Roofing and cladding contractors hire cranes to place insulated metal-faced panels, and the hire firms want an attachment that lets two people handle them without slings. It is a vacuum lifting attachment with suction pads. It hangs from an ordinary crane hook, runs on its own batteries, and lifts roof panels flat and wall panels upright. Panels are turned and tilted by hand. The skins are thin, and roof panels have raised ribs, so only the flats between them can be gripped.

It works outdoors in rain and dust, and stands on site between lifts without resting on its seals. Hire yards repair it with hand tools and want to fit other pad layouts to the same head later. It must meet EN 13155, with two separate vacuum circuits, and warn of low vacuum even if its electronics fail.

The maker is a steel fabricator with a small machine shop. Its coating shop takes nothing longer than 1.25 m, and €15,000 is available for tooling.

| Need | Target or limit |
|---|---|
| Rated panel | 250 kg |
| Grip with one circuit lost, dry (friction 0.5) | 2 × rated load at every tilt |
| Net pull on the skin, one circuit lost | 15 kPa at most |
| Flats to grip | 150 mm wide, 200 to 500 mm between centres |
| Smallest panel | 1.0 × 2.7 m, nothing past its edges |
| Tilt | level to upright, held every 30° or closer |
| Turn | full circle, held each quarter |
| Hook seat to level panel | 1.05 m at most |
| Own mass | 150 kg at most |
| Power lost | panel held 5 min |
| One charge | 40 lifts |
| Parked | seals 150 mm or more off the ground |
| Volume; works cost | 200 a year; €3,500 |

# The design

**Holding a thin skin with half the vacuum gone**

The panel weighs 250 × 9.81 = 2.45 kN. Flat, the pads only have to pull. Upright, they hold by friction. In between they do both, and with friction 0.5 the worst tilt is 63°, where the vacuum force needed is 2.45 × √(1 + 0.5²) / 0.5 = 5.5 kN. Twice that, 11 kN, has to come from one circuit.

Round cups big enough for this don't fit a 150 mm flat, so the pads are long and narrow. One full-length pad on each side would be too long for the coating shop, and losing one would leave the panel hanging off centre. I choose four pads and pair them diagonally, so either circuit holds the panel about its middle.

Each pad is 1,100 mm long and seals 0.093 m² inside its gasket. At −60 kPa, where the alarm sounds, that gives 5.6 kN a pad and 11.2 kN a circuit, or 2.04 times the load at 63°. A 1,000 mm pad would give only 1.84. The net pull on the skin is 2.45 kN / 0.186 m² = 13 kPa.

Foam seals well but shears badly. The gasket therefore stands 23 mm proud of an 8 mm aluminium plate, around a 16 mm EPDM insert. Vacuum squeezes the foam by 7 mm, the panel lands on the rubber, and the rubber takes the shear. The plate bolts to a 3 mm steel back with both long edges folded up for stiffness. Over those edges the pad is 132 mm wide. At 800 pads a year, simple moulds for the gasket and the insert are worth their share of the tool money.

**Reaching the flats between the ribs**

A 50 mm square arm runs out each way from a central hub and carries a 750 mm crossbar 645 mm from the centre. Two pads slide on each crossbar, from 90 to 293 mm off the centreline, so flats 180 to 587 mm apart can be gripped. A single beam through the hub would be simpler, but about 1.48 m long, too much for the coating shop. Each arm therefore plugs into the hub by a milled 41.4 mm spigot in a 42 mm bore, held by one M12 bolt. The spigot is exposed at the socket's mouth, where half the panel's weight gives 1.23 kN × 0.39 m = 0.48 kN m. Its section modulus is about 5,500 mm³, which makes near 90 MPa. With one circuit lost and the pads fully out, 1.23 kN × 0.29 m of twist brings it to about 110 MPa, before the pads' own weight. S355 yields at 355 MPa, but the weld round the spigot at the arm's mouth has still to be worked out for fatigue.

The crossbar bends most in the same case: 1.23 kN × 0.26 m = 0.32 kN m, or about 41 MPa in the 50 × 3 tube.

Each pad hangs on its crossbar by a window in a 120 mm square carrier, with 4 mm of float so that all four settle on the panel. A sleeve inside the carrier clamps the bar with a knob and a lever. With the panel upright and turned, its weight can act along the crossbar. A pad carrying 1.23 kN then needs about 2 kN from each screw at friction 0.15, roughly 4 N m by hand. The saddle and a cap screw at the bar's tip are the end stops.

**Turning and tilting without a motor**

A geared, powered tilt would hold any angle, but it costs too much for the works price and adds something that hire yards can't easily mend. I use plain pivots and sprung lock pins.

For rotation, a 42CrMo4 spindle is pressed into the hub, its head underneath, so the load hangs on steel and not on the fit. The fit can therefore be light. A grip of 0.02 mm presses with about 36 MPa on a seat 36 mm across and 25 mm long, and at friction 0.15 about 15 kN pushes it out; 0.05 mm would take 39 kN, too much for a hire yard. Two taper roller bearings carry it in the disc above. An upright panel 100 mm thick has its centre 0.30 m below the lower bearing. With about 0.1 kN m from the hub and pads, that is 0.84 kN m, or 200 MPa in the 35 mm spindle. The rotation lock drops a 16 mm pin into one of four slots at 128 mm radius. A panel gripped 100 mm off centre puts 250 N m on it, or 2 kN on the pin.

For tilt, two 10 mm fork plates on the mast turn between pairs of cheeks on the disc, on bronze bushes and 20 mm pins. One inner cheek is a sector with five holes, 22.5° apart, at 85 mm radius. Upright round a centred panel, the lifter leans about 26° on its hook, and the tilt pin stands 0.21 m off the plumb line. That gives 3.6 kN × 0.21 m = 0.76 kN m, 9 kN on the lock pin and 45 MPa in shear.

The same moment is 2.4 kN at the handlebar, so nobody tilts a loaded panel by hand. With a panel on, the lock is drawn only while the panel's edge stands on the ground, and the crane brings it to the next hole. The lock's lever lifts its pin by 11.5 mm up two ramps and parks it in a notch. The ramps are steep enough for the spring to drive the pin home from anywhere on them. Still, only a rule keeps the tilt lock from being drawn under a hanging panel, which would then swing down. A self-locking, hand-cranked screw must replace it; its size, mass and cost have to be worked out.

A longer mast would lean less, but it uses up headroom. With this one the hook's seat is 907 mm above the gripped panel.

**Air, power and warning**

One 12 V pump serves both circuits. Each has its own 1.6 litre reserve, non-return valve, filter, gauge and hand slide valve. No valve is electric, so losing power vents nothing. A catch must be pulled before the valves slide, so release takes two actions. The pump runs between −65 and −73 kPa and rests between lifts.

Two 5 Ah lead batteries plug in: one for the pump, the other to keep the controller and siren alive. The siren sounds unless both the controller and a loop of vacuum switches hold it off, so a dead controller also raises the alarm. But siren and lamps draw their current through the electronic main switch, and fall silent if it fails open. They must be fed past it, through a mechanical contact. The pump, control box and hoses all turn with the hub, so there is no slip ring. Welded loops under the hub carry the cables and long hoses clear of the panel, and each pad hose has a quick coupling.

**A frame from saws and a laser**

The hub is eight 50 mm tubes between two 300 mm round plates. Two take the arms. The other six carry the equipment and cover, and their open ends leave room for other pad layouts. At 200 a year, sawn tube, laser-cut plate and turned pins in weld jigs suit the shop; castings would use up the tool money. Nearly all of it is zinc coated, so closed legs get drains and the hub's plates have vents.

The hub is welded and coated, the spindle pressed in, and the equipment piped and wired under its cover. Then come the disc with its bearings and rotation lock, the mast, and the tilt lock; both locks are pinned on the bench. Each crossbar slides on over its arm's spigot before the arm is bolted in. Legs, pads and shackle follow. In service, pads come off once the end stops are unscrewed, and batteries unstrap, all with hand tools. For new bearings, the cover is unscrewed, the spindle's nut comes off, and the disc is levered up off the hub with the upper bearing, which grips the spindle with about 7 kN. The loose cover comes up with the disc, whose lug and handle overhang it, and the lower seal is pushed out and renewed. A screw puller hooked through the vents in the hub's top plate then pushes the spindle down out of the hub and the lower bearing. That takes 15 + 7 = 22 kN, within a 5-tonne hand puller.

**Against the brief**

- Rated load, 250 kg: to be proof-tested. The stresses worked out above stay at 200 MPa or less. They don't cover fatigue, which must be worked out before release for the spigot's weld and for the spindle at its lower bearing.
- Grip with one circuit lost: 2.04 by calculation on a centred, dry panel. That leaves only 2% in hand, so it is to be tested. On a wet one (friction 0.3) it falls to 1.3, so panels must be wiped first.
- Skin pull: met, 13 kPa on a centred panel. Gripped 90 mm off its middle lengthwise, it reaches 15 kPa, by the sum at the end.
- Flats: met, 132 mm pads at 180 to 587 mm centres.
- Smallest panel: met with the panel level. The pads span 2.39 m, and the hoses stay within about 450 mm of the centreline. Upright with its short side vertical it is missed: the mast's top and the shackle stand above its edge. A shorter mast leans more, so I ask the buyer whether they may.
- Tilt: steps met, 22.5°. Level and upright are missed while the panel hangs free: a centred one hangs about 3° off level and 26° off upright. Tilting by hand is missed with a panel on, and the crane does it. Even empty, the lifter's own weight takes about 1.1 kN × 0.15 m / 0.32 m = 0.5 kN at the handlebar, so the crank must serve there too. The level stop must also be set back, so that the crank can run on until panels hang level; how far has to be worked out. Past upright the fork plates meet the cover within 2°, so whether that lean may stay is a question to the buyer.
- Turn: met, endless, held every 90°.
- Hook to panel: met, 907 mm.
- Mass: about 120 kg estimated without the tilt crank; to be weighed with it.
- Power lost: to be tested. It takes only 0.08 litre of leakage into a reserve to bring it from −65 to −60 kPa.
- 40 lifts: to be tested. 5 Ah at 4 A is at most 75 minutes of pumping, under two minutes a lift.
- Parked seals: met, 172 mm. The legs reach below the pads, so they must be unbolted before a lift.
- Low-vacuum alarm: missed if the main switch fails, until siren and lamps are fed past it; then to be tested.
- Rain and dust, and the rest of EN 13155: to be tested.
- Other layouts and hand-tool repair: met by the open sockets, the bolted arms and a spindle that a hand puller can push out. Its 22 kN is by calculation and rust can raise it, so it is to be tested on a weathered lifter.
- Volume: suits the processes chosen. Works cost and tooling: not costed, and to be worked out against €3,500 and €15,000 before release. Hand-worked axes and stock tube serve them; the tilt crank adds to the cost.

The weak spot is the lean: 26° with a centred wall panel. The common centre of panel and lifter lies 0.30 m to one side of the shackle's bolt and 0.61 m below it. Gripping a longer panel 0.5 m above its middle cuts the lean to about 18°; it comes plumb only once its lower edge is landed. But panels must be gripped at their middle: lifted level like that on one circuit, one pad would pull 2.45 × (0.5 + 0.5 / 1.29) / 0.093 = 23 kPa.

Not yet in the model that follows:

- Tilt crank and its travel: hold up release, as do the buyer's two answers.
- Feed for siren and lamps past the main switch: holds it up too.

design.py (build123d, millimetres) builds the pieces and their assembly, and ends with product, the parts list, where each made piece names the folder of its shop programs. Its other words: bodies: what moves as one, the first standing still; joins: how the copies of a body hold; joints: a tree, each at 0 in the pose drawn; after: joints that move first; holds_by: the pair that keeps a setting, or hand, or load; stops: copies that meet at the end of a range; followers: pushed along until they touch; springs: their two ends; cables: drawn only; order: each copy with the way it comes from, and how far; show: about six seconds of the product at work; stands: false if it is held, hung or bolted down; mounted: what a wall, door or bench holds; comes_out: pulls right out; slack: loose by nature, but captive; carries: the load of its use; yearly: how many are made in a year; spec: the ratings, loads, sizes and flows of such a product; turn: leaves its place by turning; drives: what moves each axis; tools: tool points with their payload. Part 1 of 4:

FILE: design.py
"""Crane-hung vacuum lifter for sandwich panels: 250 kg, two circuits, hand tilt and hand rotation."""
import functools
from math import atan, cos, degrees, radians, sin, tan

from build123d import *

# ---------------------------------------------------------------- threads
# Every screw without a lock nut is set with thread locker, and every G1/4 thread with anaerobic sealant
G14, G14_PITCH = 13.16, 1.337  # ISO 228 G1/4, on every vacuum port
M30, M30_PITCH = 30, 1.5
PITCH = {3: 0.5, 4: 0.7, 5: 0.8, 6: 1, 8: 1.25, 10: 1.5, 12: 1.75, G14: G14_PITCH}
CLEARANCE = {3: 3.4, 4: 4.5, 5: 5.5, 6: 6.6, 8: 9, 10: 11, 12: 13}
M3_SINK, M6_SINK = 6.8, 13.5  # countersinks for ISO 10642
WELD_NUT = {8: (14, 6.5), 10: (17, 8), 12: (19, 10)}  # DIN 929: flats, height
WELD_COLLAR, WELD_HOLE = {8: (10.4, 0.9), 10: (12.4, 1.15), 12: (14.7, 1.4)}, {8: 10.5, 10: 12.5, 12: 15}  # its centring collar, and the hole for it

# ---------------------------------------------------------------- hub
HUB_TOP, TUBE = 400, 50
HUB_MID, HUB_BOTTOM = HUB_TOP - TUBE / 2, HUB_TOP - TUBE
SOCKET_ANGLE = 32.8
SOCKET_A, SOCKET_B, SOCKET_C, SOCKET_D = 180 - SOCKET_ANGLE, 180 + SOCKET_ANGLE, -SOCKET_ANGLE, SOCKET_ANGLE
SOCKET_ROOT = 92  # where all eight tubes begin
DIAGONAL_TIP, CROSS_TIP, INLINE_TIP = 527, 279, 255
GLASS_PAD_HOLES = ((329, 16), (374, 20), (508, 16))  # radius, diameter
CROSS_HOLE = (263, 12)
TAB_AT, TAB_SIZE = 423, (20, 30, 3)
HUB_PLATE_D, INDEX_T, BOTTOM_T, DRAIN_R, DRAIN_D = 300, 10, 6, 64, 40
INDEX_R, INDEX_SLOT = 128, (19, 16.5)  # radial slots, which take up the weldments' scatter
BOSS_D, BOSS_BORE, NECK_D, BOSS_Z, BOSS_LENGTH, NECK_LENGTH = 60, 36, 45, 338, 82, 10
BEARING_BORE, BEARING_D, BEARING_T, CUP_T = 35, 62, 18, 14  # ISO 355 taper roller bearing 32007
CUP_SEAT, SEAL_T = BEARING_D - 0.03, 7  # DIN 3760 lip seal 45 x 62 x 7
SPINDLE_HEAD, SPINDLE_SEAT, SPINDLE_PILOT, SPINDLE_JOURNAL = (50, 8), (36.02, 25), (35.96, 80), (35.02, 141)  # diameter, end
SPINDLE_RELIEF, SPINDLE_TIP, SPINDLE_CENTRE, KEEPER, KEEPER_AT = (27.5, 145), 194, 5, (6, 40), 182.5
NUT_FLATS, NUT_H, NUT_ANGLE = 46, 15, 15
CASTLE_D, CASTLE_TOP, CASTLE_SLOT = 42, 24, 7  # castle nut DIN 979 M30x1.5

# ---------------------------------------------------------------- disc, handle
DISC_D, DISC_T, DISC_TOP = 298, 10, 428
HOUSING_D, HOUSING_SPIGOT, HOUSING_Z, HOUSING_LENGTH, HOUSING_WAIST = 75, 72, 412, 86, 54
HOUSING_TOP = HOUSING_Z + HOUSING_LENGTH
LOWER_BEARING_Z, UPPER_BEARING_Z = BOSS_Z + BOSS_LENGTH, 480  # the cones' backs, each behind a lip seal
NIPPLE_ANGLE, NIPPLE_HEIGHTS = -122, (46, 74)
DUST_CAP_RIM, DUST_CAP_GAP = 3, 1
DUST_CAP_T = HOUSING_TOP + DUST_CAP_GAP + DUST_CAP_RIM - UPPER_BEARING_Z
PIVOT_X, PIVOT_RISE = 74, 43
PIVOT_Z = DISC_TOP + PIVOT_RISE
CHEEK_T, OUTER_CHEEK_T, FORK_T, OUTER_GAP = 10, 8, 10, 2
INNER_GAP, SHIM = 3, (20.2, 28, 1)  # DIN 988 shims, from none to 2 a side, take up the scatter of tube, zinc and welds
PIN_D, PIN_BORE, PIN_PLAY, BUSH_D, BUSH_GRIP, BUSH_FLANGE = 20, 12.5, 0.05, 25, 0.04, (34, 1.5)
BUSH_BORE = PIN_D + BUSH_GRIP  # pressing it in closes it by its grip
PIN_LENGTH = CHEEK_T + FORK_T + OUTER_CHEEK_T + INNER_GAP + OUTER_GAP
SECTOR_R, SECTOR_STEP, SECTOR_HOLE = 85, 22.5, 18  # the pin finds its hole with the stops 0.7 degrees out
STOP_BAR, STOP_BAR_X = (84, 10, 8), 42  # length, width, height
# Plate outlines are corners (x, y) or (x, y, radius); those of the cheeks and forks are measured from the tilt pin.
INNER_CHEEK = ((-112, -43), (62, -43), (62, -22, 5), (34, -4, 10), (25, 36, 20), (-30, 36, 20), (-112, -34, 3))
OUTER_CHEEK = ((-64, -43), (47, -43), (47, -38, 3), (12, 58, 30), (-64, -38, 3))
SECTOR = ((-112, -43), (62, -43), (62, -33, 3), (124, -33, 14), (73, 105, 100), (-22, 105, 15), (-45, 25, 30), (-112, -34, 3))
LUG = ((37.5, 0), (146, 0), (146, 7, 3), (231, 7, 15), (231, 62, 18), (188, 62, 20), (121, 31, 20), (37.5, 31))
LUG_T, LUG_HOLE, LUG_HOLE_AT = 12, 18, (203, 30)
STEM, STEM_WALL, STEM_X, STEM_LENGTH, STEM_RAKE = 35, 2.5, -122, 148, 45
RIB_T, RIB_H = 8, 18
HEAD, HEAD_WALL, HEAD_FROM, HEAD_TO, HEAD_BOLT_AT, BAR_AT = 45, 4, 104, 181, 122, 163
BAR_D, BAR_WALL, BAR_LENGTH, GRIP_D, GRIP_LENGTH = 22, 2, 432, 32, 118

# ---------------------------------------------------------------- mast
MAST_W, MAST_H, MAST_WALL, MAST_FROM, MAST_TO = 120, 60, 4, 174, 503
MAST_LENGTH, MAST_TOP = MAST_TO - MAST_FROM, PIVOT_Z + MAST_TO
MAST_FACE_HOLES, MAST_FACE_SPREAD, MAST_SIDE_HOLES = (22, 221, 311), 54, (144, 188, 232)
EYE_T, EYE_DEPTH, EYE_PLAY = 12, 126, 0.4
EYE_PLATE = ((-39, -EYE_DEPTH, 6), (39, -EYE_DEPTH, 6), (39, -20, 30), (47, 8, 30), (47, 76, 35), (-56, 76, 30), (-56, 8, 30), (-39, -20, 30))
EYE_AT, EYE_HOLE, EYE_WINDOW = (-30, 42), 20.5, (44, 90, 12, -51)  # window: width, height, radius, centre
SHACKLE_BOLT, SHACKLE_JAW, SHACKLE_BOW, SHACKLE_EYE = 19, 27, 16, 40  # EN 13889 bow shackle, 3.25 t
SHACKLE_SHANK, SHACKLE_NUT, SPLIT_PIN_D, SPLIT_PIN_AT = 82, (28, 13), 4, 76  # nut and split pin
FORK = ((35, 250, 2), (-35, 250, 2), (-35, 133, 4), (-108, 133, 5), (-116, 92, 22), (-48, 92, 4), (-48, 36, 50), (-28, -2, 20), (-28, -35, 2),
        (-8, -35), (-2, -33), (33, -33, 33), (33, 2), (35, 8))
HOOK_NOTCH, HOOK_NOTCH_AT = 14, (-89, 118)
FORK_Y = MAST_W / 2
RING_R, RING_WIRE, RING_Y, RING_DROP = 9, 1.6, -35, 7

# ---------------------------------------------------------------- locks (z from the face that they stand on)
LOCK_D, LOCK_FOOT, LOCK_THREAD_TO, LOCK_TOP = M30, -16, 14, 54
LOCK_BORE, LOCK_GUIDE, LOCK_SEAT = 16, 10, 20
CROWN_D, CROWN_BORE, CROWN_FLOOR, CROWN_TOP = 24, 18, 26, 40.5  # the body's cam, greased, inside the cap
LOCK_LIFT, RAMP_FROM, RAMP_TO, LOCK_TURN = 11.5, 7, 82, 110  # two ramps of 36 to 44 degrees, down which the spring drives the lock home
NOTCH_R, NOTCH_DEPTH, HOME_WALL, PARK_WALL = 3, 0.8, 2.6, 3.1  # the rest notch, and the stops beside the cam pin's axis
CAP_BORE, CAP_FOOT, CAP_ROOF = CROWN_D + 0.4, LOCK_THREAD_TO + 0.5, CROWN_TOP + 0.5
CAM_PIN_D, CAP_PIN_D, CAP_PIN_Z, CROSS_PIN_LENGTH = 5, 4, 48, 28
CROSS_PINS = ((CAM_PIN_D, CROWN_FLOOR + CAM_PIN_D / 2), (CAP_PIN_D, CAP_PIN_Z))
LOCK_PIN_D, LOCK_TIP, LOCK_SHOULDER, LOCK_STEM_D, LOCK_STEM_R = 15.94, -27, -4, 9.92, 0.8
LOCK_SPRING = dict(wire=1.4, outer=15, active_coils=5, free_length=32, fitted_length=LOCK_SEAT - LOCK_SHOULDER)
LEVER_D, LEVER_Z, LEVER_ROOT, LEVER_SHOULDER, LEVER_TIP, LEVER_THREAD, LEVER_RELIEF = 10, 47, 9, 89, 101, 8, (6.2, 2)
BALL_D, BALL_FACE, BALL_DEPTH = 25, 10, 13
ROTATION_LEVER_ANGLE, TILT_LOCK_OUT = 160, 5
LOCK_HOLE, BACK_NUT = LOCK_D + 0.5, (36, 5)  # the rotation lock is clamped in the disc between its ring nut and a thin nut below

# ---------------------------------------------------------------- arms, crossbars, legs
ARM_FROM, ARM_TIP, ARM_WALL = 263, 738, 4
SPIGOT, SPIGOT_FROM, SPIGOT_TO, ARM_BOLT_AT = 41.4, 110, 400, 222  # it bears in its socket, and a bolt through all four walls keeps it in
SPIGOT_TUBE, SPIGOT_WALL, SPIGOT_CORNER, SPIGOT_LEAD = 45, 5, 4, 2
SPIGOT_Z = HUB_BOTTOM + ARM_WALL + SPIGOT / 2
PLUG_WELDS, PLUG_WELD_D = (278, 302), 14
ARM_VENT_AT, LEG_BOLT_AT, ARM_END_HOLE_AT = 450, 578, 718
DOG_HOLE = 7.5  # takes the point of the saddle's screw, which locates the crossbar
GIB = (70, 40, 1.5)  # spreads that screw's thrust, and fills the saddle so that it cannot roll on the arm
BAR_X, CROSSBAR_LENGTH, CROSSBAR_WALL = 645, 750, 3
SLEEVE, SLEEVE_WALL, SADDLE_LENGTH, CLAMP_LENGTH = 60, 4, 75, 110
SADDLE_STOP, SADDLE_STOP_GAP = (25, 10, 8), 1  # length, width, height; a ledge under the arm, which holds the saddle on if its screw is lost
SADDLE_STOP_X = BAR_X + (SADDLE_LENGTH + SADDLE_STOP[1]) / 2 + SADDLE_STOP_GAP
SLEEVE_RISE = (SLEEVE - 2 * SLEEVE_WALL - TUBE) / 2  # a clamped sleeve bears on the underside of its bar
SADDLE_Z = HUB_MID + SLEEVE_RISE
CROSSBAR_Z = SADDLE_Z - SLEEVE / 2 - TUBE / 2
CROSSBAR_TOP = CROSSBAR_Z + TUBE / 2
END_STOP_AT, END_HOLE_AT, END_STOP_HEAD = 360, 340, 13  # a cap screw at each of the four tips
LEG, LEG_WALL, FOOT_WALL, LEG_SPLAY, STUB_FROM, KNEE_X = 40, 3, 2, 30, 555, 758
INSIDE_Z = HUB_TOP - ARM_WALL - LEG / 2  # its bolt holds a leg's stub against the arm's roof
FOOT, FOOT_LENGTH = (50, 20), 550
POST_LENGTH = (INSIDE_Z - FOOT[1]) / cos(radians(LEG_SPLAY))
FOOT_X = KNEE_X + POST_LENGTH * sin(radians(LEG_SPLAY))
BRACE, BRACE_RUN = 25, 120
BRACE_LENGTH = BRACE_RUN / cos(radians(45))
BRACE_BEVEL = degrees(atan(tan(radians(LEG_SPLAY)) / cos(radians(45))))

# ---------------------------------------------------------------- pads (z from the underside of the back)
PAD_LENGTH, PAD_WIDTH, PAD_Z = 1100, 120, 203
PAD_T, PAD_BEND, PAD_FLANGE, PAD_FLANGE_R = 3, 3, 35, 10
PAD_STUDS, PAD_PORT, PAD_PORT_HOLE = (-500, -350, -200, -45, 45, 200, 350, 500), -140, 32
PLATE_LENGTH, PLATE_T, PLATE_LIP, GROOVE_W, GROOVE_DEPTH = 1096, 8, 2.5, 13, 5
GASKET_H, GASKET_SQUEEZE, GASKET_DRAFT = 28, 1, 2  # the vacuum squeezes the foam by 25% and draws the panel onto the insert
INSERT_SIZE, INSERT_T, CHANNEL, CHANNEL_PITCH, CHANNELS = (1062, 86), 16, (5, 8), 70, 15  # it backs the gasket all round
SEAL_FACE = PAD_Z - PLATE_T + GROOVE_DEPTH - GASKET_H
CARRIER, CARRIER_WALL, CARRIER_H = 120, 4, 156
WINDOW_W, WINDOW_R, FLOAT = 52, 3.5, 4
WINDOW_H = TUBE + FLOAT
WINDOW_AT = CROSSBAR_TOP - WINDOW_H / 2 - PAD_Z - PAD_T
CLAMP_SPREAD, KNOB_D, KNOB_STUD, CLAMP_LEVER_STUD, CLAMP_LEVER_LENGTH = 70, 48, 22, 28, 92
SLIDE_IN, SLIDE_OUT = (SLEEVE + CARRIER) / 2, END_STOP_AT - (END_STOP_HEAD + CARRIER) / 2
# side, place along the crossbar, the knob's side of the carrier, the clamp lever's bearing
PADS = ((-1, 247, -1, 77), (1, 254, 1, -112), (-1, -255, 1, 194), (1, -136, 1, -22))

# ---------------------------------------------------------------- cover
COVER_T, COVER_Z, COVER_BORE, COVER_HOLE = 2, 427, 314, 9
COVER = ((0, 0), (150, 15), (200, 152, 20), (243, 180, 10), (260, 150, 12), (302, 152, 8), (353, 64, 6), (337, 40, 10), (350, -69, 290), (299, -167, 5),
         (272, -161, 14), (256, -180, 12), (275, -204, 8), (212, -273, 10), (126, -267, 300), (27, -290, 5), (27, -263), (-18, -263), (-17, -307, 6),
         (-84, -350, 25), (-198, -292, 6), (-260, -203, 10), (-256, -172, 15), (-271, -150, 4), (-212, -113, 15), (-283, 0, 30), (-356, 53, 8),
         (-290, 156, 6), (-261, 164, 15), (-199, 284, 10), (-19, 372, 28), (-18, 240, 15), (20, 238, 8), (20, 208, 8), (-30, 140))
COVER_NOTCH, COVER_NOTCH_AT = 49, (3, -263)
SPACER_D, SPACER_R, SPACER_R_C, SPACER_R_CROSS = 16, 250, 283, 215  # tapped posts, welded on the sockets
SPACER_LENGTH, ROSETTE = COVER_Z - HUB_TOP, (22, 3.8)
COVER_SCREWS = ((SOCKET_A, SPACER_R), (SOCKET_B, SPACER_R), (SOCKET_C, SPACER_R_C), (SOCKET_D, SPACER_R), (270, SPACER_R_CROSS), (90, SPACER_R_CROSS))

# ---------------------------------------------------------------- vacuum reserves
TANK_W, TANK_H, TANK_WALL, TANK_LENGTH, TANK_MITRE, TANK_CAP_T = 120, 80, 3, 190, 30, 4
TANK_AT, TANK_Z = (310, 31), 384  # along and beside its socket
TANK_PORTS, TANK_SOCKET = (76, 112, 148), 15  # non-return valve, transducer, outlet
TANK_LUG = ((40, 60), (188, 60), (230, 126, 8), (208, 138, 8), (165, 72, 10), (58, 72, 5), (32, 123, 8), (9, 106, 8))  # cut back, so that the fittings can turn
TANK_LUG_T, TANK_LUG_HOLE, LUG_STUD_R, LUG_STUD_CROSS = 4, 8, 205, 182

# ---------------------------------------------------------------- equipment (x along its socket, y away from it, z from its top)
BATTERY, BATTERY_1_AT, BATTERY_2_AT = (101, 90, 70), 402, 316
HOLDER_W, HOLDER_T, HOLDER_BEND, HOLDER_LAP, HOLDER_FLOOR, HOLDER_PLAY = 74, 3, 3, 9.5, 32, 1.5
HOLDER_FRONT, HOLDER_DEPTH = TUBE / 2 + BATTERY[1] + HOLDER_PLAY, BATTERY[2] + HOLDER_PLAY
STRAP_W, STRAP_T, STRAP_Y = 22, 1.5, 51
PLUG, PLUG_Z, PLUG_SCREWS = (40.5, 16, 36.5), -26, (11, 30)  # one half of a 50 A two-pole battery connector
PLUG_SCREW_LENGTH = 25  # countersunk from inside the holder, so the tips point away from the battery
PUMP_AT, PUMP_Z, PUMP_SHELF, PUMP_SHELF_Y, PUMP_FEET, PUMP_FEET_Y = 298, -20, (84, 108, 4), 40, (68, 28), 66
BOX, BOX_AT, BOX_Y, BOX_Z, BOX_SPLIT, BOX_WALL = (125, 80, 57), 317, 74, -37, 43, 3
BOX_SHELF, BOX_SHELF_X, LID_SCREWS = (66, 82, 3), 19, (110, 65)
BOARD, BOARD_R, BOARD_X, BOARD_Z, BOARD_SCREWS = (84, 68, 1.6), 2, -7, 10, (74, 60)
BOX_FEET = ((-8, -22), (-8, 22), (44, -20), (44, 20))
GLANDS = [(y, z) for z in (15, 34) for y in (19, 0, -19)]  # power below, signals above
SIGNAL_PLUG_X, SIGNAL_PLUG_YS, KEYPAD_PLUG_X, SIREN_PLUG = -4, (12, 0, -12), -24, (-36, 22)
SIREN, SIREN_X, SIREN_NECK, SIREN_NUT, SIREN_LEAD_HOLE = (43, 20), -36, (22, 8), (27, 4), 10  # outside, under the box
GLAND_NUT = (15, 3)
KEYPAD, DISPLAY, DISPLAY_Y, KEY_X = (104, 66, 0.8), (56, 18), -14, 39
LAMP, LAMPS_AT = (10, 12, 1.6), ((-36, 10), (-24, 10))

# ---------------------------------------------------------------- valves and gauges (x along socket D, y beside it)
VALVE_X, VALVE_YS, VALVE_Z, VALVE_STROKE = 362, (68, 110), 383, 12
VALVE_MID = sum(VALVE_YS) / 2
VALVE_LENGTH, VALVE_HEX, SPOOL_D, VALVE_SLEEVE = 62, (4, 12), 16, (30, 34)
VALVE_NOSE, VALVE_COLLAR, VALVE_NUT = (18, 9), 24, (22, 5)  # an M18x1.5 bulkhead thread holds each valve in the bracket
YOKE_SEAT, YOKE_FLOAT, CIRCLIP, CIRCLIP_AT = (26, 7.5), 0.5, (24.9, 30.5, 1.2), 2.2  # the yoke floats on both sleeves, behind circlips DIN 471
BRACKET_T, BRACKET_W, BRACKET_FLOOR, BRACKET_Z, BRACKET_H, BRACKET_BEND = 3, 110, 44, 358, 44, 3
BRACKET_CORNER, BRACKET_PORT = 8, VALVE_NOSE[0] + 1
YOKE, YOKE_Y, YOKE_X = (103, 36, 4), 81.5, VALVE_X - VALVE_HEX[0] - YOKE_SEAT[1]
CATCH_PIN, CATCH_STROKE, CATCH_PLAY, CATCH_REACH = 5, 6, 0.7, 12
CATCH_X = YOKE_X - CATCH_PIN / 2 - CATCH_PLAY
SWITCH_X, SWITCH_Y, SWITCH_LUG, SWITCH_NOSE, SWITCH_STROKE = 322, 38, (25, 22, 6), 13, 3.5  # the yoke presses it at release
GAUGE_BRACKET, GAUGE_BRACKET_X = (125, 36, 6), 150
MANIFOLD, MANIFOLD_YS, MANIFOLD_TOP, MANIFOLD_PORTS, MANIFOLD_SCREWS = (30, 40, 70), (62, 122), 395, (-23, -47), 28
MANIFOLD_SCREW_Z = -12
MANIFOLD_X = GAUGE_BRACKET_X + GAUGE_BRACKET[2] + MANIFOLD[0] / 2
GAUGE_D, FILTER_LENGTH, FITTING_RISE, BARB_END, PUSH_IN_END = 50, 50, 13, 26, 20
HOSE_D, TUBE_D, POWER_D, SIGNAL_D, WIRE_D = 14, 8, 6, 4, 3.5
CLIP_AT, CLIP_W, CLIP_T = 15, 9, 0.7  # worm-drive clips DIN 3017
GUIDE_ROD, GUIDE_R, CABLE_GUIDE_LEG, HOSE_GUIDE_LEG = 6, 20, 14, 76  # loops under the hub keep cables and hoses off the panel
CABLE_GUIDE_Y, HOSE_GUIDE_AT, HOSE_GUIDE_X = 72, (-118, 52), 180

BASE = (Align.CENTER, Align.CENTER, Align.MIN)
HANG = (Align.CENTER, Align.CENTER, Align.MAX)
UP, DOWN = (0, 0, 1), (0, 0, -1)


# ================================================================ features that the pieces share
def frame(origin, x=(1, 0, 0), z=UP):
    return Plane(origin=origin, x_dir=x, z_dir=z).location


def polar(angle, radius):
    return radius * cos(radians(angle)), radius * sin(radians(angle))


def outline(corners, plane=Plane.XY):
    """A closed sketch through corners, each with its radius if it has one."""
    with BuildSketch(plane) as shape:
        Polygon(*[corner[:2] for corner in corners], align=None)
        for x, y, *radius in corners:
            if radius:
                fillet(shape.vertices().sort_by_distance((x, y, 0))[0], radius[0])
    return shape.sketch


def section(profile):
    """Half the section of a turned piece, from (diameter, z) points."""
    return outline([(d / 2, z) for d, z in profile], Plane.XZ)


def rounded(width, height, radius, plane=Plane.XY):
    with BuildSketch(plane) as shape:
        RectangleRounded(width, height, radius)
    return shape.sketch


def oval(length, width, plane=Plane.XY):
    with BuildSketch(plane) as shape:
        SlotOverall(length, width)
    return shape.sketch


def hexagon(flats, z=0):
    with BuildSketch(Plane.XY.offset(z)) as shape:
        RegularPolygon(flats / 2, 6, major_radius=False)
    return shape.sketch


def rod(start, way, d, length, mode=Mode.ADD):
    with Locations(Plane(origin=start, z_dir=way)):
        Cylinder(d / 2, length, align=BASE, mode=mode)


def hole(at, along, d, depth, **finish):
    """One drilled hole. finish: pitch (tapped), thread (its depth, if blind), ream, sink (countersink), point (it ends in the drill's point)."""
    return dict(at=at, along=along, d=d, depth=depth, **finish)


def tapped(at, along, d, depth, pitch=None, **finish):
    return hole(at, along, d, depth, pitch=pitch or PITCH[d], **finish)


def core_size(h):
    return round((h["d"] - h.get("pitch", 0)) * 20) / 20


def drill(holes):
    for h in holes:
        rod(h["at"], h["along"], h["d"], h.get("thread", h["depth"]), Mode.SUBTRACT)
        if "thread" in h:
            rod(h["at"], h["along"], core_size(h), h["depth"], Mode.SUBTRACT)
        if "thread" in h or h.get("point"):
            with Locations(Plane(origin=Vector(h["at"]) + Vector(h["along"]) * h["depth"], z_dir=h["along"])):
                Cone(core_size(h) / 2, 0, core_size(h) / 2 / tan(radians(59)), align=BASE, mode=Mode.SUBTRACT)
        if "sink" in h:
            with Locations(Plane(origin=h["at"], z_dir=h["along"])):
                Cone(h["sink"] / 2, 0, h["sink"] / 2, align=BASE, mode=Mode.SUBTRACT)


def cut_holes(points, d, thickness):
    with Locations(*points):
        Cylinder(d / 2, thickness, align=BASE, mode=Mode.SUBTRACT)


def stock(w, h, wall, start, end, first=(0, 0), last=(0, 0)):
    """A length of hollow section along x (EN 10219, corner radius two walls); each end has its (mitre, bevel)."""
    return dict(w=w, h=h, wall=wall, r=2 * wall, start=start, end=end, first=first, last=last)


def sawn(tube):
    spare = 2 * max(tube["w"], tube["h"])
    plane, length = Plane.YZ.offset(tube["start"] - spare), tube["end"] - tube["start"] + 2 * spare
    extrude(rounded(tube["w"], tube["h"], tube["r"], plane), length)
    extrude(rounded(tube["w"] - 2 * tube["wall"], tube["h"] - 2 * tube["wall"], tube["r"] - tube["wall"], plane), length, mode=Mode.SUBTRACT)
    for x, (mitre, bevel), keep in ((tube["start"], tube["first"], Keep.TOP), (tube["end"], tube["last"], Keep.BOTTOM)):
        split(bisect_by=Plane(origin=(x, 0, 0), z_dir=(1, -tan(radians(mitre)), -tan(radians(bevel)))), keep=keep)


def tube_piece(tube, holes=()):
    with BuildPart() as piece:
        sawn(tube)
        drill(holes)
    return piece.part


def plate_piece(sketch, thickness, holes=()):
    with BuildPart() as piece:
        extrude(sketch, thickness, dir=UP)
        drill(holes)
    return piece.part


def turned_piece(profile, holes=()):
    with BuildPart() as piece:
        revolve(section(profile), Axis.Z)
        drill(holes)
    return piece.part


def from_top(x, size, d, through=True, y=0):
    return hole((x, y, size / 2), DOWN, d, size if through else size / 4)


def from_below(x, size, d):
    return hole((x, 0, -size / 2), UP, d, size / 4)


# ================================================================ frames
def socket_frame(angle, z=0):
    return Location((0, 0, z), (0, 0, angle))


def beside(angle, radius, side):
    """On top of a socket, with y pointing to its left (1) or right (-1)."""
    return socket_frame(angle, HUB_TOP) * Location((radius, 0, 0), (0, 0, 0 if side > 0 else 180))


def upright(x, y, z):
    """For a plate that stands in the x-z plane, with its thickness toward -y."""
    return Location((x, y, z), (90, 0, 0))


def tank_frame(angle, side):
    x, y = polar(side * (90 + TANK_MITRE), 1)
    return socket_frame(angle) * frame((TANK_AT[0], side * TANK_AT[1], TANK_Z), (x, y, 0), (0, 0, side))


def spot(place, x=0, y=0, z=0):
    return (place * Location((x, y, z))).position


def way(place, x=0, y=0, z=0):
    return spot(place, x, y, z) - place.position


TANKS = (tank_frame(SOCKET_B, 1), tank_frame(SOCKET_A, -1))
LUG_STUDS = [polar(*p) for p in ((SOCKET_B, LUG_STUD_R), (270, LUG_STUD_CROSS), (SOCKET_A, LUG_STUD_R), (90, LUG_STUD_CROSS))]

# ================================================================ hub
DIAGONAL_SOCKET = stock(TUBE, TUBE, 3, SOCKET_ROOT, DIAGONAL_TIP)
DIAGONAL_HOLES = [from_top(r, TUBE, d) for r, d in GLASS_PAD_HOLES]
CROSS_SOCKET = stock(TUBE, TUBE, 3, SOCKET_ROOT, CROSS_TIP)
CROSS_HOLES = [from_top(CROSS_HOLE[0], TUBE, CROSS_HOLE[1])]
INLINE_SOCKET = stock(TUBE, TUBE, ARM_WALL, SOCKET_ROOT, INLINE_TIP)
INLINE_HOLES = [from_below(ARM_BOLT_AT, TUBE, CLEARANCE[12]), from_top(ARM_BOLT_AT, TUBE, WELD_HOLE[12], False)]
HUB_BOSS = ((BOSS_BORE + 1, 0), (BOSS_D - 2, 0), (BOSS_D, 1), (BOSS_D, BOSS_LENGTH - NECK_LENGTH), (NECK_D, BOSS_LENGTH - NECK_LENGTH), (NECK_D, BOSS_LENGTH - 1.5),
            (NECK_D - 1.5, BOSS_LENGTH), (BOSS_BORE + 1, BOSS_LENGTH), (BOSS_BORE, BOSS_LENGTH - 0.5), (BOSS_BORE, 0.5))
SPINDLE = ((0, -SPINDLE_HEAD[1]), (SPINDLE_HEAD[0] - 2, -SPINDLE_HEAD[1]), (SPINDLE_HEAD[0], 1 - SPINDLE_HEAD[1]), (SPINDLE_HEAD[0], 0), (SPINDLE_SEAT[0], 0), SPINDLE_SEAT,
           (SPINDLE_PILOT[0], SPINDLE_SEAT[1] + 1), SPINDLE_PILOT, (SPINDLE_JOURNAL[0], SPINDLE_PILOT[1] + 1), (SPINDLE_JOURNAL[0], SPINDLE_JOURNAL[1] - 1.5),
           (SPINDLE_JOURNAL[0] - 1.5, SPINDLE_JOURNAL[1]), (SPINDLE_RELIEF[0], SPINDLE_JOURNAL[1]), SPINDLE_RELIEF, (M30, SPINDLE_RELIEF[1]), (M30, SPINDLE_TIP - 2),
           (M30 - 4, SPINDLE_TIP), (SPINDLE_CENTRE, SPINDLE_TIP), (0, SPINDLE_TIP - SPINDLE_CENTRE / 2 / tan(radians(30))))
SPINDLE_HOLES = [hole((M30 / 2, 0, KEEPER_AT), (-1, 0, 0), KEEPER[0], M30)]
DUST_CAP = ((M30 + 1.2, 0), (NECK_D - 1.5, 0), (NECK_D, 1.5), (NECK_D, DUST_CAP_T - DUST_CAP_RIM), (HOUSING_D, DUST_CAP_T - DUST_CAP_RIM), (HOUSING_D, DUST_CAP_T - 1),
            (HOUSING_D - 2, DUST_CAP_T), (M30 + 1.2, DUST_CAP_T), (M30 + 0.2, DUST_CAP_T - 0.5), (M30 + 0.2, 0.5))  # the upper seal runs on its hub


def make_diagonal_socket():
    return tube_piece(DIAGONAL_SOCKET, DIAGONAL_HOLES)


def make_cross_socket():
    return tube_piece(CROSS_SOCKET, CROSS_HOLES)


def make_inline_socket():
    return tube_piece(INLINE_SOCKET, INLINE_HOLES)


def make_socket_tab():
    return plate_piece(rounded(*TAB_SIZE[:2], 2), TAB_SIZE[2])


def make_index_plate():
    with BuildPart() as plate:
        Cylinder(HUB_PLATE_D / 2, INDEX_T, align=BASE)
        cut_holes([(0, 0)], BOSS_D + 0.4, INDEX_T)
        with BuildSketch(), PolarLocations(INDEX_R, 4):  # the rotation lock drops in at each quarter turn
            SlotOverall(*INDEX_SLOT)
        extrude(amount=INDEX_T, mode=Mode.SUBTRACT)
        with PolarLocations(DRAIN_R, 4, start_angle=45):  # vents for the zinc bath
            Cylinder(DRAIN_D / 2, INDEX_T, align=BASE, mode=Mode.SUBTRACT)
    return plate.part


def make_bottom_plate():
    with BuildPart() as plate:
        Cylinder(HUB_PLATE_D / 2, BOTTOM_T, align=BASE)
        cut_holes([(0, 0)], BOSS_D + 0.4, BOTTOM_T)
        with PolarLocations(DRAIN_R, 4, start_angle=45):  # drains for the zinc bath and for rain
            Cylinder(DRAIN_D / 2, BOTTOM_T, align=BASE, mode=Mode.SUBTRACT)
    return plate.part


def make_hub_boss():
    return turned_piece(HUB_BOSS)


def make_spindle():
    return turned_piece(SPINDLE, SPINDLE_HOLES)


def make_dust_cap():
    return turned_piece(DUST_CAP)


# ================================================================ disc and handle
SEAT_LOW, SEAT_HIGH = LOWER_BEARING_Z + BEARING_T - HOUSING_Z, UPPER_BEARING_Z - BEARING_T - HOUSING_Z
HOUSING = ((BEARING_D + 1.6, 0), (HOUSING_SPIGOT - 1, 0), (HOUSING_SPIGOT, 0.5), (HOUSING_SPIGOT, DISC_TOP - HOUSING_Z), (HOUSING_D, DISC_TOP - HOUSING_Z),
           (HOUSING_D, HOUSING_LENGTH - 0.5), (HOUSING_D - 1, HOUSING_LENGTH), (BEARING_D + 1.6, HOUSING_LENGTH), (CUP_SEAT, HOUSING_LENGTH - 0.8), (CUP_SEAT, SEAT_HIGH),
           (HOUSING_WAIST, SEAT_HIGH), (HOUSING_WAIST, SEAT_LOW), (CUP_SEAT, SEAT_LOW), (CUP_SEAT, 0.8))
HOUSING_HOLES = [tapped((*polar(NIPPLE_ANGLE, HOUSING_D / 2), z), (*polar(NIPPLE_ANGLE, -1), 0), 6, 14) for z in NIPPLE_HEIGHTS]
DISC_HOLES = [hole((0, -INDEX_R, DISC_T), DOWN, LOCK_HOLE, DISC_T)]
CHEEK_HOLES = [hole((0, 0, CHEEK_T), DOWN, PIN_D, CHEEK_T, ream=True)]
OUTER_CHEEK_HOLES = [hole((0, 0, OUTER_CHEEK_T), DOWN, PIN_D, OUTER_CHEEK_T, ream=True)]
HANDLE_STEM = stock(STEM, STEM, STEM_WALL, 0, STEM_LENGTH, first=(0, -STEM_RAKE))
STEM_HOLES = [hole((HEAD_BOLT_AT, STEM / 2, 0), (0, -1, 0), WELD_HOLE[8], STEM / 4)]
HANDLE_HEAD = stock(HEAD, HEAD, HEAD_WALL, HEAD_FROM, HEAD_TO)
HEAD_HOLES = [hole((x, HEAD / 2, 0), (0, -1, 0), d, depth) for x, d, depth in ((HEAD_BOLT_AT, CLEARANCE[8], HEAD / 4), (BAR_AT, BAR_D + 0.25, HEAD))]
STEM_TOE = STEM_X + STEM / 2 / sin(radians(STEM_RAKE))
RIB = ((STEM_TOE, 0), (-HOUSING_D / 2, 0), (-HOUSING_D / 2, RIB_H), (STEM_TOE - RIB_H / tan(radians(STEM_RAKE)), RIB_H))
PIVOT_PIN = ((PIN_BORE, 0), (PIN_D - 1.6, 0), (PIN_D - PIN_PLAY, 1), (PIN_D - PIN_PLAY, PIN_LENGTH - 1), (PIN_D - 1.6, PIN_LENGTH), (PIN_BORE, PIN_LENGTH))
PIVOT_BUSH = ((PIN_D + 1, -BUSH_FLANGE[1]), (BUSH_FLANGE[0], -BUSH_FLANGE[1]), (BUSH_FLANGE[0], 0), (BUSH_D + BUSH_GRIP, 0), (BUSH_D + BUSH_GRIP, FORK_T - 1),
              (BUSH_D - 0.8, FORK_T), (PIN_D + 1, FORK_T), (BUSH_BORE, FORK_T - 0.5), (BUSH_BORE, 0.5 - BUSH_FLANGE[1]))


def make_disc():
    with BuildPart() as disc:
        Cylinder(DISC_D / 2, DISC_T, align=BASE)
        cut_holes([(0, 0)], HOUSING_SPIGOT + 0.4, DISC_T)
        drill(DISC_HOLES)
    return disc.part


def make_bearing_housing():
    return turned_piece(HOUSING, HOUSING_HOLES)


def make_inner_cheek():
    return plate_piece(outline(INNER_CHEEK), CHEEK_T, CHEEK_HOLES)


def make_outer_cheek():
    return plate_piece(outline(OUTER_CHEEK), OUTER_CHEEK_T, OUTER_CHEEK_HOLES)


def make_sector():
    with BuildPart() as sector:
        extrude(outline(SECTOR), CHEEK_T, dir=UP)
        cut_holes([polar(k * SECTOR_STEP, SECTOR_R) for k in range(5)], SECTOR_HOLE, CHEEK_T)
        drill(CHEEK_HOLES)
    return sector.part


def make_stop_bar():
    with BuildPart() as bar:
        Box(*STOP_BAR, align=(Align.MIN, Align.CENTER, Align.CENTER))
    return bar.part


def make_lug():
    with BuildPart() as lug:
        extrude(outline(LUG), LUG_T, dir=UP)
        cut_holes([LUG_HOLE_AT], LUG_HOLE, LUG_T)
    return lug.part


def make_rib():
    return plate_piece(outline(RIB), RIB_T)


def make_handle_stem():
    return tube_piece(HANDLE_STEM, STEM_HOLES)


def make_handle_head():
    return tube_piece(HANDLE_HEAD, HEAD_HOLES)


def make_handle_bar():
    with BuildPart() as bar:
        Cylinder(BAR_D / 2, BAR_LENGTH)
        Cylinder(BAR_D / 2 - BAR_WALL, BAR_LENGTH, mode=Mode.SUBTRACT)
    return bar.part


def make_pivot_pin():
    return turned_piece(PIVOT_PIN)


def make_pivot_bush():
    return turned_piece(PIVOT_BUSH)


# ================================================================ mast
MAST_TUBE = stock(MAST_W, MAST_H, MAST_WALL, 0, MAST_LENGTH)
MAST_HOLES = ([from_top(x, MAST_H, 7, y=side * MAST_FACE_SPREAD / 2) for x in MAST_FACE_HOLES for side in (-1, 1)]
              + [hole((x, side * MAST_W / 2, 0), (0, -side, 0), 6, 3 * MAST_WALL) for x in MAST_SIDE_HOLES for side in (-1, 1)]
              + [from_top(MAST_LENGTH - RING_DROP, MAST_H, 3, False, -RING_Y)])
FORK_HOLES = [hole((0, 0, FORK_T), DOWN, BUSH_D, FORK_T, ream=True)]
LOCK_FORK_HOLES = FORK_HOLES + [tapped((0, SECTOR_R, FORK_T), DOWN, M30, FORK_T, M30_PITCH)]


def make_mast_tube():
    with BuildPart() as mast:
        sawn(MAST_TUBE)
        with BuildSketch(), Locations((MAST_LENGTH, 0)):  # the eye plate's slot
            SlotCenterToCenter(2 * EYE_DEPTH, EYE_T + EYE_PLAY)
        extrude(amount=MAST_H, both=True, mode=Mode.SUBTRACT)
        drill(MAST_HOLES)
    return mast.part


def make_eye_plate():
    with BuildPart() as plate:
        extrude(outline(EYE_PLATE), EYE_T, dir=UP)
        cut_holes([EYE_AT], EYE_HOLE, EYE_T)
        extrude(rounded(*EYE_WINDOW[:3], Plane((0, EYE_WINDOW[3], 0))), EYE_T, mode=Mode.SUBTRACT)
    return plate.part


def fork_plate(holes):
    with BuildPart() as fork:
        extrude(outline(FORK), FORK_T, dir=UP)
        with BuildSketch(), Locations((HOOK_NOTCH_AT[0], HOOK_NOTCH_AT[1] + HOOK_NOTCH)):  # takes the trunnion of a tilt damper
            SlotCenterToCenter(2 * HOOK_NOTCH, HOOK_NOTCH, rotation=90)
        extrude(amount=FORK_T, mode=Mode.SUBTRACT)
        drill(holes)
    return fork.part


def make_fork_plate():
    return fork_plate(FORK_HOLES)


def make_lock_fork_plate():
    return fork_plate(LOCK_FORK_HOLES)


# ================================================================ locks: the lever runs a cross pin up two ramps on the body, and parks it in a notch
LOCK_BODY = ((LOCK_BORE + 1, LOCK_FOOT), (LOCK_D - 2, LOCK_FOOT), (LOCK_D, LOCK_FOOT + 1), (LOCK_D, LOCK_THREAD_TO - 1), (LOCK_D - 2, LOCK_THREAD_TO), (CROWN_D, LOCK_THREAD_TO),
             (CROWN_D, CROWN_TOP), (CROWN_BORE, CROWN_TOP), (CROWN_BORE, CROWN_FLOOR), (LOCK_GUIDE, CROWN_FLOOR), (LOCK_GUIDE, LOCK_SEAT), (LOCK_BORE, LOCK_SEAT), (LOCK_BORE, LOCK_FOOT + 0.5))
CROWN_LAND, CROWN_R = CROWN_FLOOR + LOCK_LIFT, (CROWN_D + CROWN_BORE) / 4
LOCK_PIN = ((0, LOCK_TIP), (LOCK_PIN_D - 2, LOCK_TIP), (LOCK_PIN_D, LOCK_TIP + 1.5), (LOCK_PIN_D, LOCK_SHOULDER - 0.5), (LOCK_PIN_D - 1, LOCK_SHOULDER), (LOCK_STEM_D, LOCK_SHOULDER),
            (LOCK_STEM_D, LOCK_TOP - 0.5), (LOCK_STEM_D - 1, LOCK_TOP), (0, LOCK_TOP))
LOCK_PIN_HOLES = [hole((0, LOCK_STEM_D / 2, z), (0, -1, 0), d, LOCK_STEM_D) for d, z in CROSS_PINS]
LOCK_CAP = ((CAP_BORE + 1, CAP_FOOT), (LOCK_D - 1, CAP_FOOT), (LOCK_D, CAP_FOOT + 0.5), (LOCK_D, LOCK_TOP - 1), (LOCK_D - 2, LOCK_TOP), (LOCK_GUIDE + 2, LOCK_TOP), (LOCK_GUIDE, LOCK_TOP - 1),
            (LOCK_GUIDE, CAP_ROOF), (CAP_BORE, CAP_ROOF), (CAP_BORE, CAP_FOOT + 0.5))
LOCK_CAP_HOLES = [hole((LOCK_D / 2, 0, LEVER_Z), (-1, 0, 0), LEVER_D + 0.1, LOCK_D / 2 - LEVER_ROOT, point=True), *(hole((0, LOCK_D / 2, z), (0, -1, 0), d, LOCK_D) for d, z in CROSS_PINS)]
LOCK_LEVER = ((0, LEVER_ROOT), (LEVER_D, LEVER_ROOT), (LEVER_D, LEVER_SHOULDER), (LEVER_RELIEF[0], LEVER_SHOULDER), (LEVER_RELIEF[0], LEVER_SHOULDER + LEVER_RELIEF[1]),
              (LEVER_THREAD, LEVER_SHOULDER + LEVER_RELIEF[1]), (LEVER_THREAD, LEVER_TIP - 1), (LEVER_THREAD - 2, LEVER_TIP), (0, LEVER_TIP))


def make_lock_body():
    """Home is along x."""
    reach = CROWN_D / 2 + 2
    with BuildPart() as body:
        revolve(section(LOCK_BODY), Axis.Z)
        with BuildLine() as ramp:
            Helix(LOCK_LIFT * 360 / (RAMP_TO - RAMP_FROM), LOCK_LIFT, CROWN_R, center=(0, 0, CROWN_FLOOR))
        for turn in (0, 180):
            home, foot, park = (Plane.XY.offset(CROWN_FLOOR).rotated((0, 0, turn + angle)) for angle in (0, RAMP_FROM, LOCK_TURN))
            extrude(outline(((0, 0), (0, -HOME_WALL), (reach, -HOME_WALL), polar(RAMP_FROM, reach)), home), CROWN_TOP, dir=UP, mode=Mode.SUBTRACT)
            with BuildSketch(Plane(foot.origin, foot.x_dir, -foot.y_dir)), Locations((CROWN_R, 0)):
                Rectangle(CROWN_D - CROWN_BORE, 2 * LOCK_LIFT, align=(Align.CENTER, Align.MIN))
            sweep(path=ramp.line.rotate(Axis.Z, turn + RAMP_FROM), is_frenet=True, mode=Mode.SUBTRACT)
            extrude(outline(((0, PARK_WALL), (0, -reach), (reach, -reach), (reach, PARK_WALL)), park.offset(LOCK_LIFT)), CROWN_TOP, dir=UP, mode=Mode.SUBTRACT)
            rod((0, 0, CROWN_LAND - NOTCH_DEPTH + NOTCH_R), park.x_dir, 2 * NOTCH_R, reach, Mode.SUBTRACT)
    return body.part


def make_lock_pin():
    with BuildPart() as pin:
        revolve(section(LOCK_PIN), Axis.Z)
        fillet(pin.edges().filter_by_position(Axis.Z, LOCK_SHOULDER, LOCK_SHOULDER).filter_by(GeomType.CIRCLE).sort_by(SortBy.RADIUS)[0], LOCK_STEM_R)
        drill(LOCK_PIN_HOLES)
    return pin.part


def make_lock_cap():
    return turned_piece(LOCK_CAP, LOCK_CAP_HOLES)


def make_lock_lever():
    return turned_piece(LOCK_LEVER)


def make_lock_spring():
    return ring(LOCK_SPRING["outer"] - 2 * LOCK_SPRING["wire"], LOCK_SPRING["outer"], LOCK_SPRING["fitted_length"])


# ================================================================ arms, crossbars and legs
ARM = stock(TUBE, TUBE, ARM_WALL, ARM_FROM, ARM_TIP)
ARM_HOLES = [from_top(ARM_VENT_AT, TUBE, 5), from_top(LEG_BOLT_AT, TUBE, CLEARANCE[12], False), from_top(ARM_END_HOLE_AT, TUBE, 22, False),
             hole((ARM_END_HOLE_AT, TUBE / 2, 0), (0, -1, 0), CLEARANCE[10], TUBE), from_top(BAR_X, TUBE, DOG_HOLE, False), *(from_below(x, TUBE, PLUG_WELD_D) for x in PLUG_WELDS)]
SPIGOT_STOCK = stock(SPIGOT_TUBE, SPIGOT_TUBE, SPIGOT_WALL, SPIGOT_FROM, SPIGOT_TO)
SPIGOT_HOLES = [from_top(ARM_BOLT_AT, SPIGOT, CLEARANCE[12])]
SADDLE = stock(SLEEVE, SLEEVE, SLEEVE_WALL, -SADDLE_LENGTH / 2, SADDLE_LENGTH / 2)
SADDLE_HOLES = [from_top(0, SLEEVE, WELD_HOLE[10], False)]
CROSSBAR = stock(TUBE, TUBE, CROSSBAR_WALL, -CROSSBAR_LENGTH / 2, CROSSBAR_LENGTH / 2)

CROSSBAR_HOLES = [from_top(side * x, TUBE, d, False) for side in (-1, 1) for x, d in ((END_STOP_AT, WELD_HOLE[8]), (END_HOLE_AT, 10))]
LEG_STUB = stock(LEG, LEG, LEG_WALL, STUB_FROM, KNEE_X, last=(0, 45 - LEG_SPLAY / 2))
STUB_HOLES = [from_top(LEG_BOLT_AT, LEG, WELD_HOLE[12], False)]
LEG_POST = stock(LEG, LEG, LEG_WALL, 0, POST_LENGTH, (0, LEG_SPLAY / 2 - 45), (0, LEG_SPLAY))
POST_HOLES = [from_below(POST_LENGTH - 30, LEG, 10)]  # drain for the zinc bath
LEG_FOOT = stock(*FOOT, FOOT_WALL, -FOOT_LENGTH / 2, FOOT_LENGTH / 2)
LEFT_BRACE, RIGHT_BRACE = (stock(BRACE, BRACE, FOOT_WALL, 0, BRACE_LENGTH, (-45 * hand, 0), (45 * hand, BRACE_BEVEL)) for hand in (1, -1))
BRACE_HOLES = [from_below(x, BRACE, 10) for x in (30, BRACE_LENGTH - 35)]  # vents for the zinc bath


def make_arm():
    return tube_piece(ARM, ARM_HOLES)


def make_arm_spigot():
    tail, length, bore = Plane.YZ.offset(SPIGOT_FROM), SPIGOT_TO - SPIGOT_FROM, SPIGOT_TUBE - 2 * SPIGOT_WALL
    with BuildPart() as spigot:
        with BuildSketch(tail):
            Rectangle(SPIGOT, SPIGOT)
        extrude(amount=length)
        chamfer(spigot.edges().group_by(Axis.X)[0], SPIGOT_LEAD)
        with BuildSketch(tail) as corners:
            Rectangle(SPIGOT, SPIGOT)
            chamfer(corners.vertices(), SPIGOT_CORNER)
        extrude(amount=length, mode=Mode.INTERSECT)
        extrude(rounded(bore, bore, SPIGOT_STOCK["r"] - SPIGOT_WALL, tail), length, mode=Mode.SUBTRACT)
        drill(SPIGOT_HOLES)
    return spigot.part


def make_saddle():
    return tube_piece(SADDLE, SADDLE_HOLES)


def make_saddle_gib():
    with BuildPart() as gib:
        extrude(rounded(*GIB[:2], 3), GIB[2])
        cut_holes([(0, 0)], DOG_HOLE, GIB[2])
    return gib.part


def make_saddle_stop():
    with BuildPart() as stop:
        Box(*SADDLE_STOP)
    return stop.part


def make_crossbar():
    return tube_piece(CROSSBAR, CROSSBAR_HOLES)


def make_leg_stub():
    return tube_piece(LEG_STUB, STUB_HOLES)


def make_leg_post():
    return tube_piece(LEG_POST, POST_HOLES)


def make_leg_foot():
    return tube_piece(LEG_FOOT)


def make_left_brace():
    return tube_piece(LEFT_BRACE, BRACE_HOLES)


def make_right_brace():
    with BuildPart() as brace:
        sawn(LEFT_BRACE)
        drill(BRACE_HOLES)
        mirror(about=Plane.XZ, mode=Mode.REPLACE)
    return brace.part


# ================================================================ pads
CARRIER_TUBE = stock(CARRIER, CARRIER, CARRIER_WALL, 0, CARRIER_H)
CLAMP_SLEEVE = stock(SLEEVE, SLEEVE, SLEEVE_WALL, -CLAMP_LENGTH / 2, CLAMP_LENGTH / 2)
CLAMP_HOLES = [from_top(side * CLAMP_SPREAD / 2, SLEEVE, WELD_HOLE[10], False) for side in (-1, 1)]
PLATE_HOLES = [tapped((x, 0, -PLATE_T), UP, 6, PLATE_T, sink=M6_SINK) for x in PAD_STUDS] + [tapped((PAD_PORT, 0, -PLATE_T), UP, G14, PLATE_T)]
GROOVE_OUT = (PLATE_LENGTH - 2 * PLATE_LIP, PAD_WIDTH - 2 * PLATE_LIP)
GROOVE_IN = tuple(size - 2 * GROOVE_W for size in GROOVE_OUT)
FLANGE_LENGTH = PAD_LENGTH - PAD_WIDTH


def make_pad_back():
    half, outside = PAD_WIDTH / 2, PAD_BEND + PAD_T
    with BuildPart() as back:
        channel = ((-half - outside, PAD_FLANGE), (-half - outside, 0, outside), (half + outside, 0, outside), (half + outside, PAD_FLANGE),
                   (half + PAD_BEND, PAD_FLANGE), (half + PAD_BEND, PAD_T, PAD_BEND), (-half - PAD_BEND, PAD_T, PAD_BEND), (-half - PAD_BEND, PAD_FLANGE))
        extrude(outline(channel, Plane.YZ), FLANGE_LENGTH / 2, both=True)
        fillet(back.edges().filter_by(Axis.Y).group_by(Axis.Z)[-1], PAD_FLANGE_R)
        extrude(oval(PAD_LENGTH, PAD_WIDTH), PAD_T)
        cut_holes([(x, 0) for x in PAD_STUDS], CLEARANCE[6], PAD_T)
        cut_holes([(PAD_PORT, 0)], PAD_PORT_HOLE, PAD_T)
    return back.part


def make_seal_plate():
    with BuildPart() as plate:
        extrude(oval(PLATE_LENGTH, PAD_WIDTH), -PLATE_T)
        with BuildSketch(Plane.XY.offset(-PLATE_T)):
            SlotOverall(*GROOVE_OUT)
            SlotOverall(*GROOVE_IN, mode=Mode.SUBTRACT)
        extrude(amount=GROOVE_DEPTH, mode=Mode.SUBTRACT)
        drill(PLATE_HOLES)
    return plate.part


def make_gasket():
    """Closed-cell foam, a little wider than its groove and bonded into it; z = 0 is the groove's floor."""
    with BuildPart() as gasket:
        extrude(oval(*(size + 2 * GASKET_SQUEEZE for size in GROOVE_OUT)), -GASKET_H, taper=GASKET_DRAFT)
        extrude(oval(*(size - 2 * GASKET_SQUEEZE for size in GROOVE_IN)), -GASKET_H, taper=-GASKET_DRAFT, mode=Mode.SUBTRACT)
        fillet(gasket.edges().group_by(Axis.Z)[0], 3)
    return gasket.part


def make_friction_insert():
    """Bonded over the stud heads; its channels spread the vacuum when the panel lies on it."""
    with BuildPart() as insert:
        extrude(oval(*INSERT_SIZE), -INSERT_T, taper=2)
        with BuildSketch(Plane.XY.offset(-INSERT_T)):
            Rectangle(INSERT_SIZE[0] + 10, CHANNEL[0])
            with GridLocations(CHANNEL_PITCH, 0, CHANNELS, 1):
                Rectangle(CHANNEL[0], INSERT_SIZE[1] + 10)
        extrude(amount=CHANNEL[1], mode=Mode.SUBTRACT)
        rod((PAD_PORT, 0, 0), DOWN, 14, INSERT_T, Mode.SUBTRACT)
    return insert.part


def make_carrier():
    with BuildPart() as carrier:
        sawn(CARRIER_TUBE)
        for plane in (Plane.XY, Plane.XZ):  # the second pair of windows lets the pad hang crosswise
            extrude(rounded(WINDOW_H, WINDOW_W, WINDOW_R, plane.shift_origin((WINDOW_AT, 0, 0))), CARRIER, both=True, mode=Mode.SUBTRACT)
    return carrier.part


def make_clamp_sleeve():
    return tube_piece(CLAMP_SLEEVE, CLAMP_HOLES)


# ================================================================ cover, reserves and brackets
COVER_SPACER = ((0, 0), (SPACER_D, 0), (SPACER_D, SPACER_LENGTH - 0.5), (SPACER_D - 1, SPACER_LENGTH), (0, SPACER_LENGTH))
SPACER_HOLES = [tapped((0, 0, SPACER_LENGTH), DOWN, 6, 18, thread=14)]
TANK_TUBE = stock(TANK_W, TANK_H, TANK_WALL, 0, TANK_LENGTH, first=(TANK_MITRE, 0))
TANK_HOLES = [hole((x, TANK_W / 2, 0), (0, -1, 0), 12, 4 * TANK_WALL) for x in TANK_PORTS]
HOLDER_HOLES = [hole((side * x, HOLDER_FRONT, PLUG_Z), (0, 1, 0), CLEARANCE[3], HOLDER_T, sink=M3_SINK) for x in PLUG_SCREWS for side in (-1, 1)]
PUMP_SCREWS = [(sx * PUMP_FEET[0] / 2, PUMP_FEET_Y + sy * PUMP_FEET[1] / 2) for sx in (-1, 1) for sy in (-1, 1)]
PUMP_SHELF_HOLES = [hole((x, y, PUMP_SHELF[2]), DOWN, 5, PUMP_SHELF[2]) for x, y in PUMP_SCREWS]
BOSSES = [(BOARD_X + sx * BOARD_SCREWS[0] / 2, sy * BOARD_SCREWS[1] / 2) for sx in (-1, 1) for sy in (-1, 1)]
POSTS = [(sx * LID_SCREWS[0] / 2, sy * LID_SCREWS[1] / 2) for sx in (-1, 1) for sy in (-1, 1)]
SWITCH_LUG_HOLES = [tapped((SWITCH_Y, 0, SWITCH_LUG[2]), DOWN, 10, SWITCH_LUG[2], 1)]
MANIFOLD_BOLTS = [(y + side * MANIFOLD_SCREWS / 2, MANIFOLD_TOP + MANIFOLD_SCREW_Z) for y in MANIFOLD_YS for side in (-1, 1)]
GAUGE_BRACKET_HOLES = [tapped((y, z - HUB_MID, GAUGE_BRACKET[2]), DOWN, 5, GAUGE_BRACKET[2]) for y, z in MANIFOLD_BOLTS]
MANIFOLD_HOLES = ([tapped((0, 0, 0), DOWN, G14, 13.5, thread=11), tapped((0, 0, -MANIFOLD[2]), UP, G14, 13.5, thread=11), hole((0, 0, 0), DOWN, 8, MANIFOLD[2])]
                  + [tapped((MANIFOLD[0] / 2, 0, z), (-1, 0, 0), G14, 13.5, thread=11) for z in MANIFOLD_PORTS]
                  + [hole((MANIFOLD[0] / 2, side * MANIFOLD_SCREWS / 2, MANIFOLD_SCREW_Z), (-1, 0, 0), CLEARANCE[5], MANIFOLD[0]) for side in (-1, 1)])


def make_cover():
    with BuildPart() as cover:
        extrude(outline(COVER), COVER_T, dir=UP)
        cut_holes([(0, 0)], COVER_BORE, COVER_T)
        cut_holes([COVER_NOTCH_AT], COVER_NOTCH, COVER_T)
        cut_holes([polar(*p) for p in COVER_SCREWS], COVER_HOLE, COVER_T)
    return cover.part


def make_cover_spacer():
    return turned_piece(COVER_SPACER, SPACER_HOLES)


def make_tank_tube():
    return tube_piece(TANK_TUBE, TANK_HOLES)


def make_tank_end_cap():
    return plate_piece(rounded(TANK_W, TANK_H, TANK_TUBE["r"]), TANK_CAP_T)


def make_tank_side_cap():
    return plate_piece(rounded(int(TANK_W / cos(radians(TANK_MITRE))), TANK_H, TANK_TUBE["r"]), TANK_CAP_T)


def make_tank_lug():
    with BuildPart() as lug:
        extrude(outline(TANK_LUG), TANK_LUG_T, dir=UP)
        cut_holes([tuple(spot(TANKS[0].inverse(), *p))[:2] for p in LUG_STUDS[:2]], TANK_LUG_HOLE, TANK_LUG_T)
    return lug.part


def make_battery_holder():
    t, r, front, low = HOLDER_T, HOLDER_BEND, HOLDER_FRONT, -HOLDER_DEPTH
    with BuildPart() as holder:
        wrap = ((TUBE / 2 - HOLDER_LAP, 0), (front, 0, r), (front, low, r), (HOLDER_FLOOR, low), (HOLDER_FLOOR, low - t), (front + t, low - t, r + t), (front + t, t, r + t), (TUBE / 2 - HOLDER_LAP, t))
        extrude(outline(wrap, Plane.YZ), HOLDER_W / 2, both=True)
        drill(HOLDER_HOLES)
    return holder.part


def make_pump_shelf():
    return plate_piece(rounded(*PUMP_SHELF[:2], 5, Plane((0, PUMP_SHELF_Y, 0))), PUMP_SHELF[2], PUMP_SHELF_HOLES)
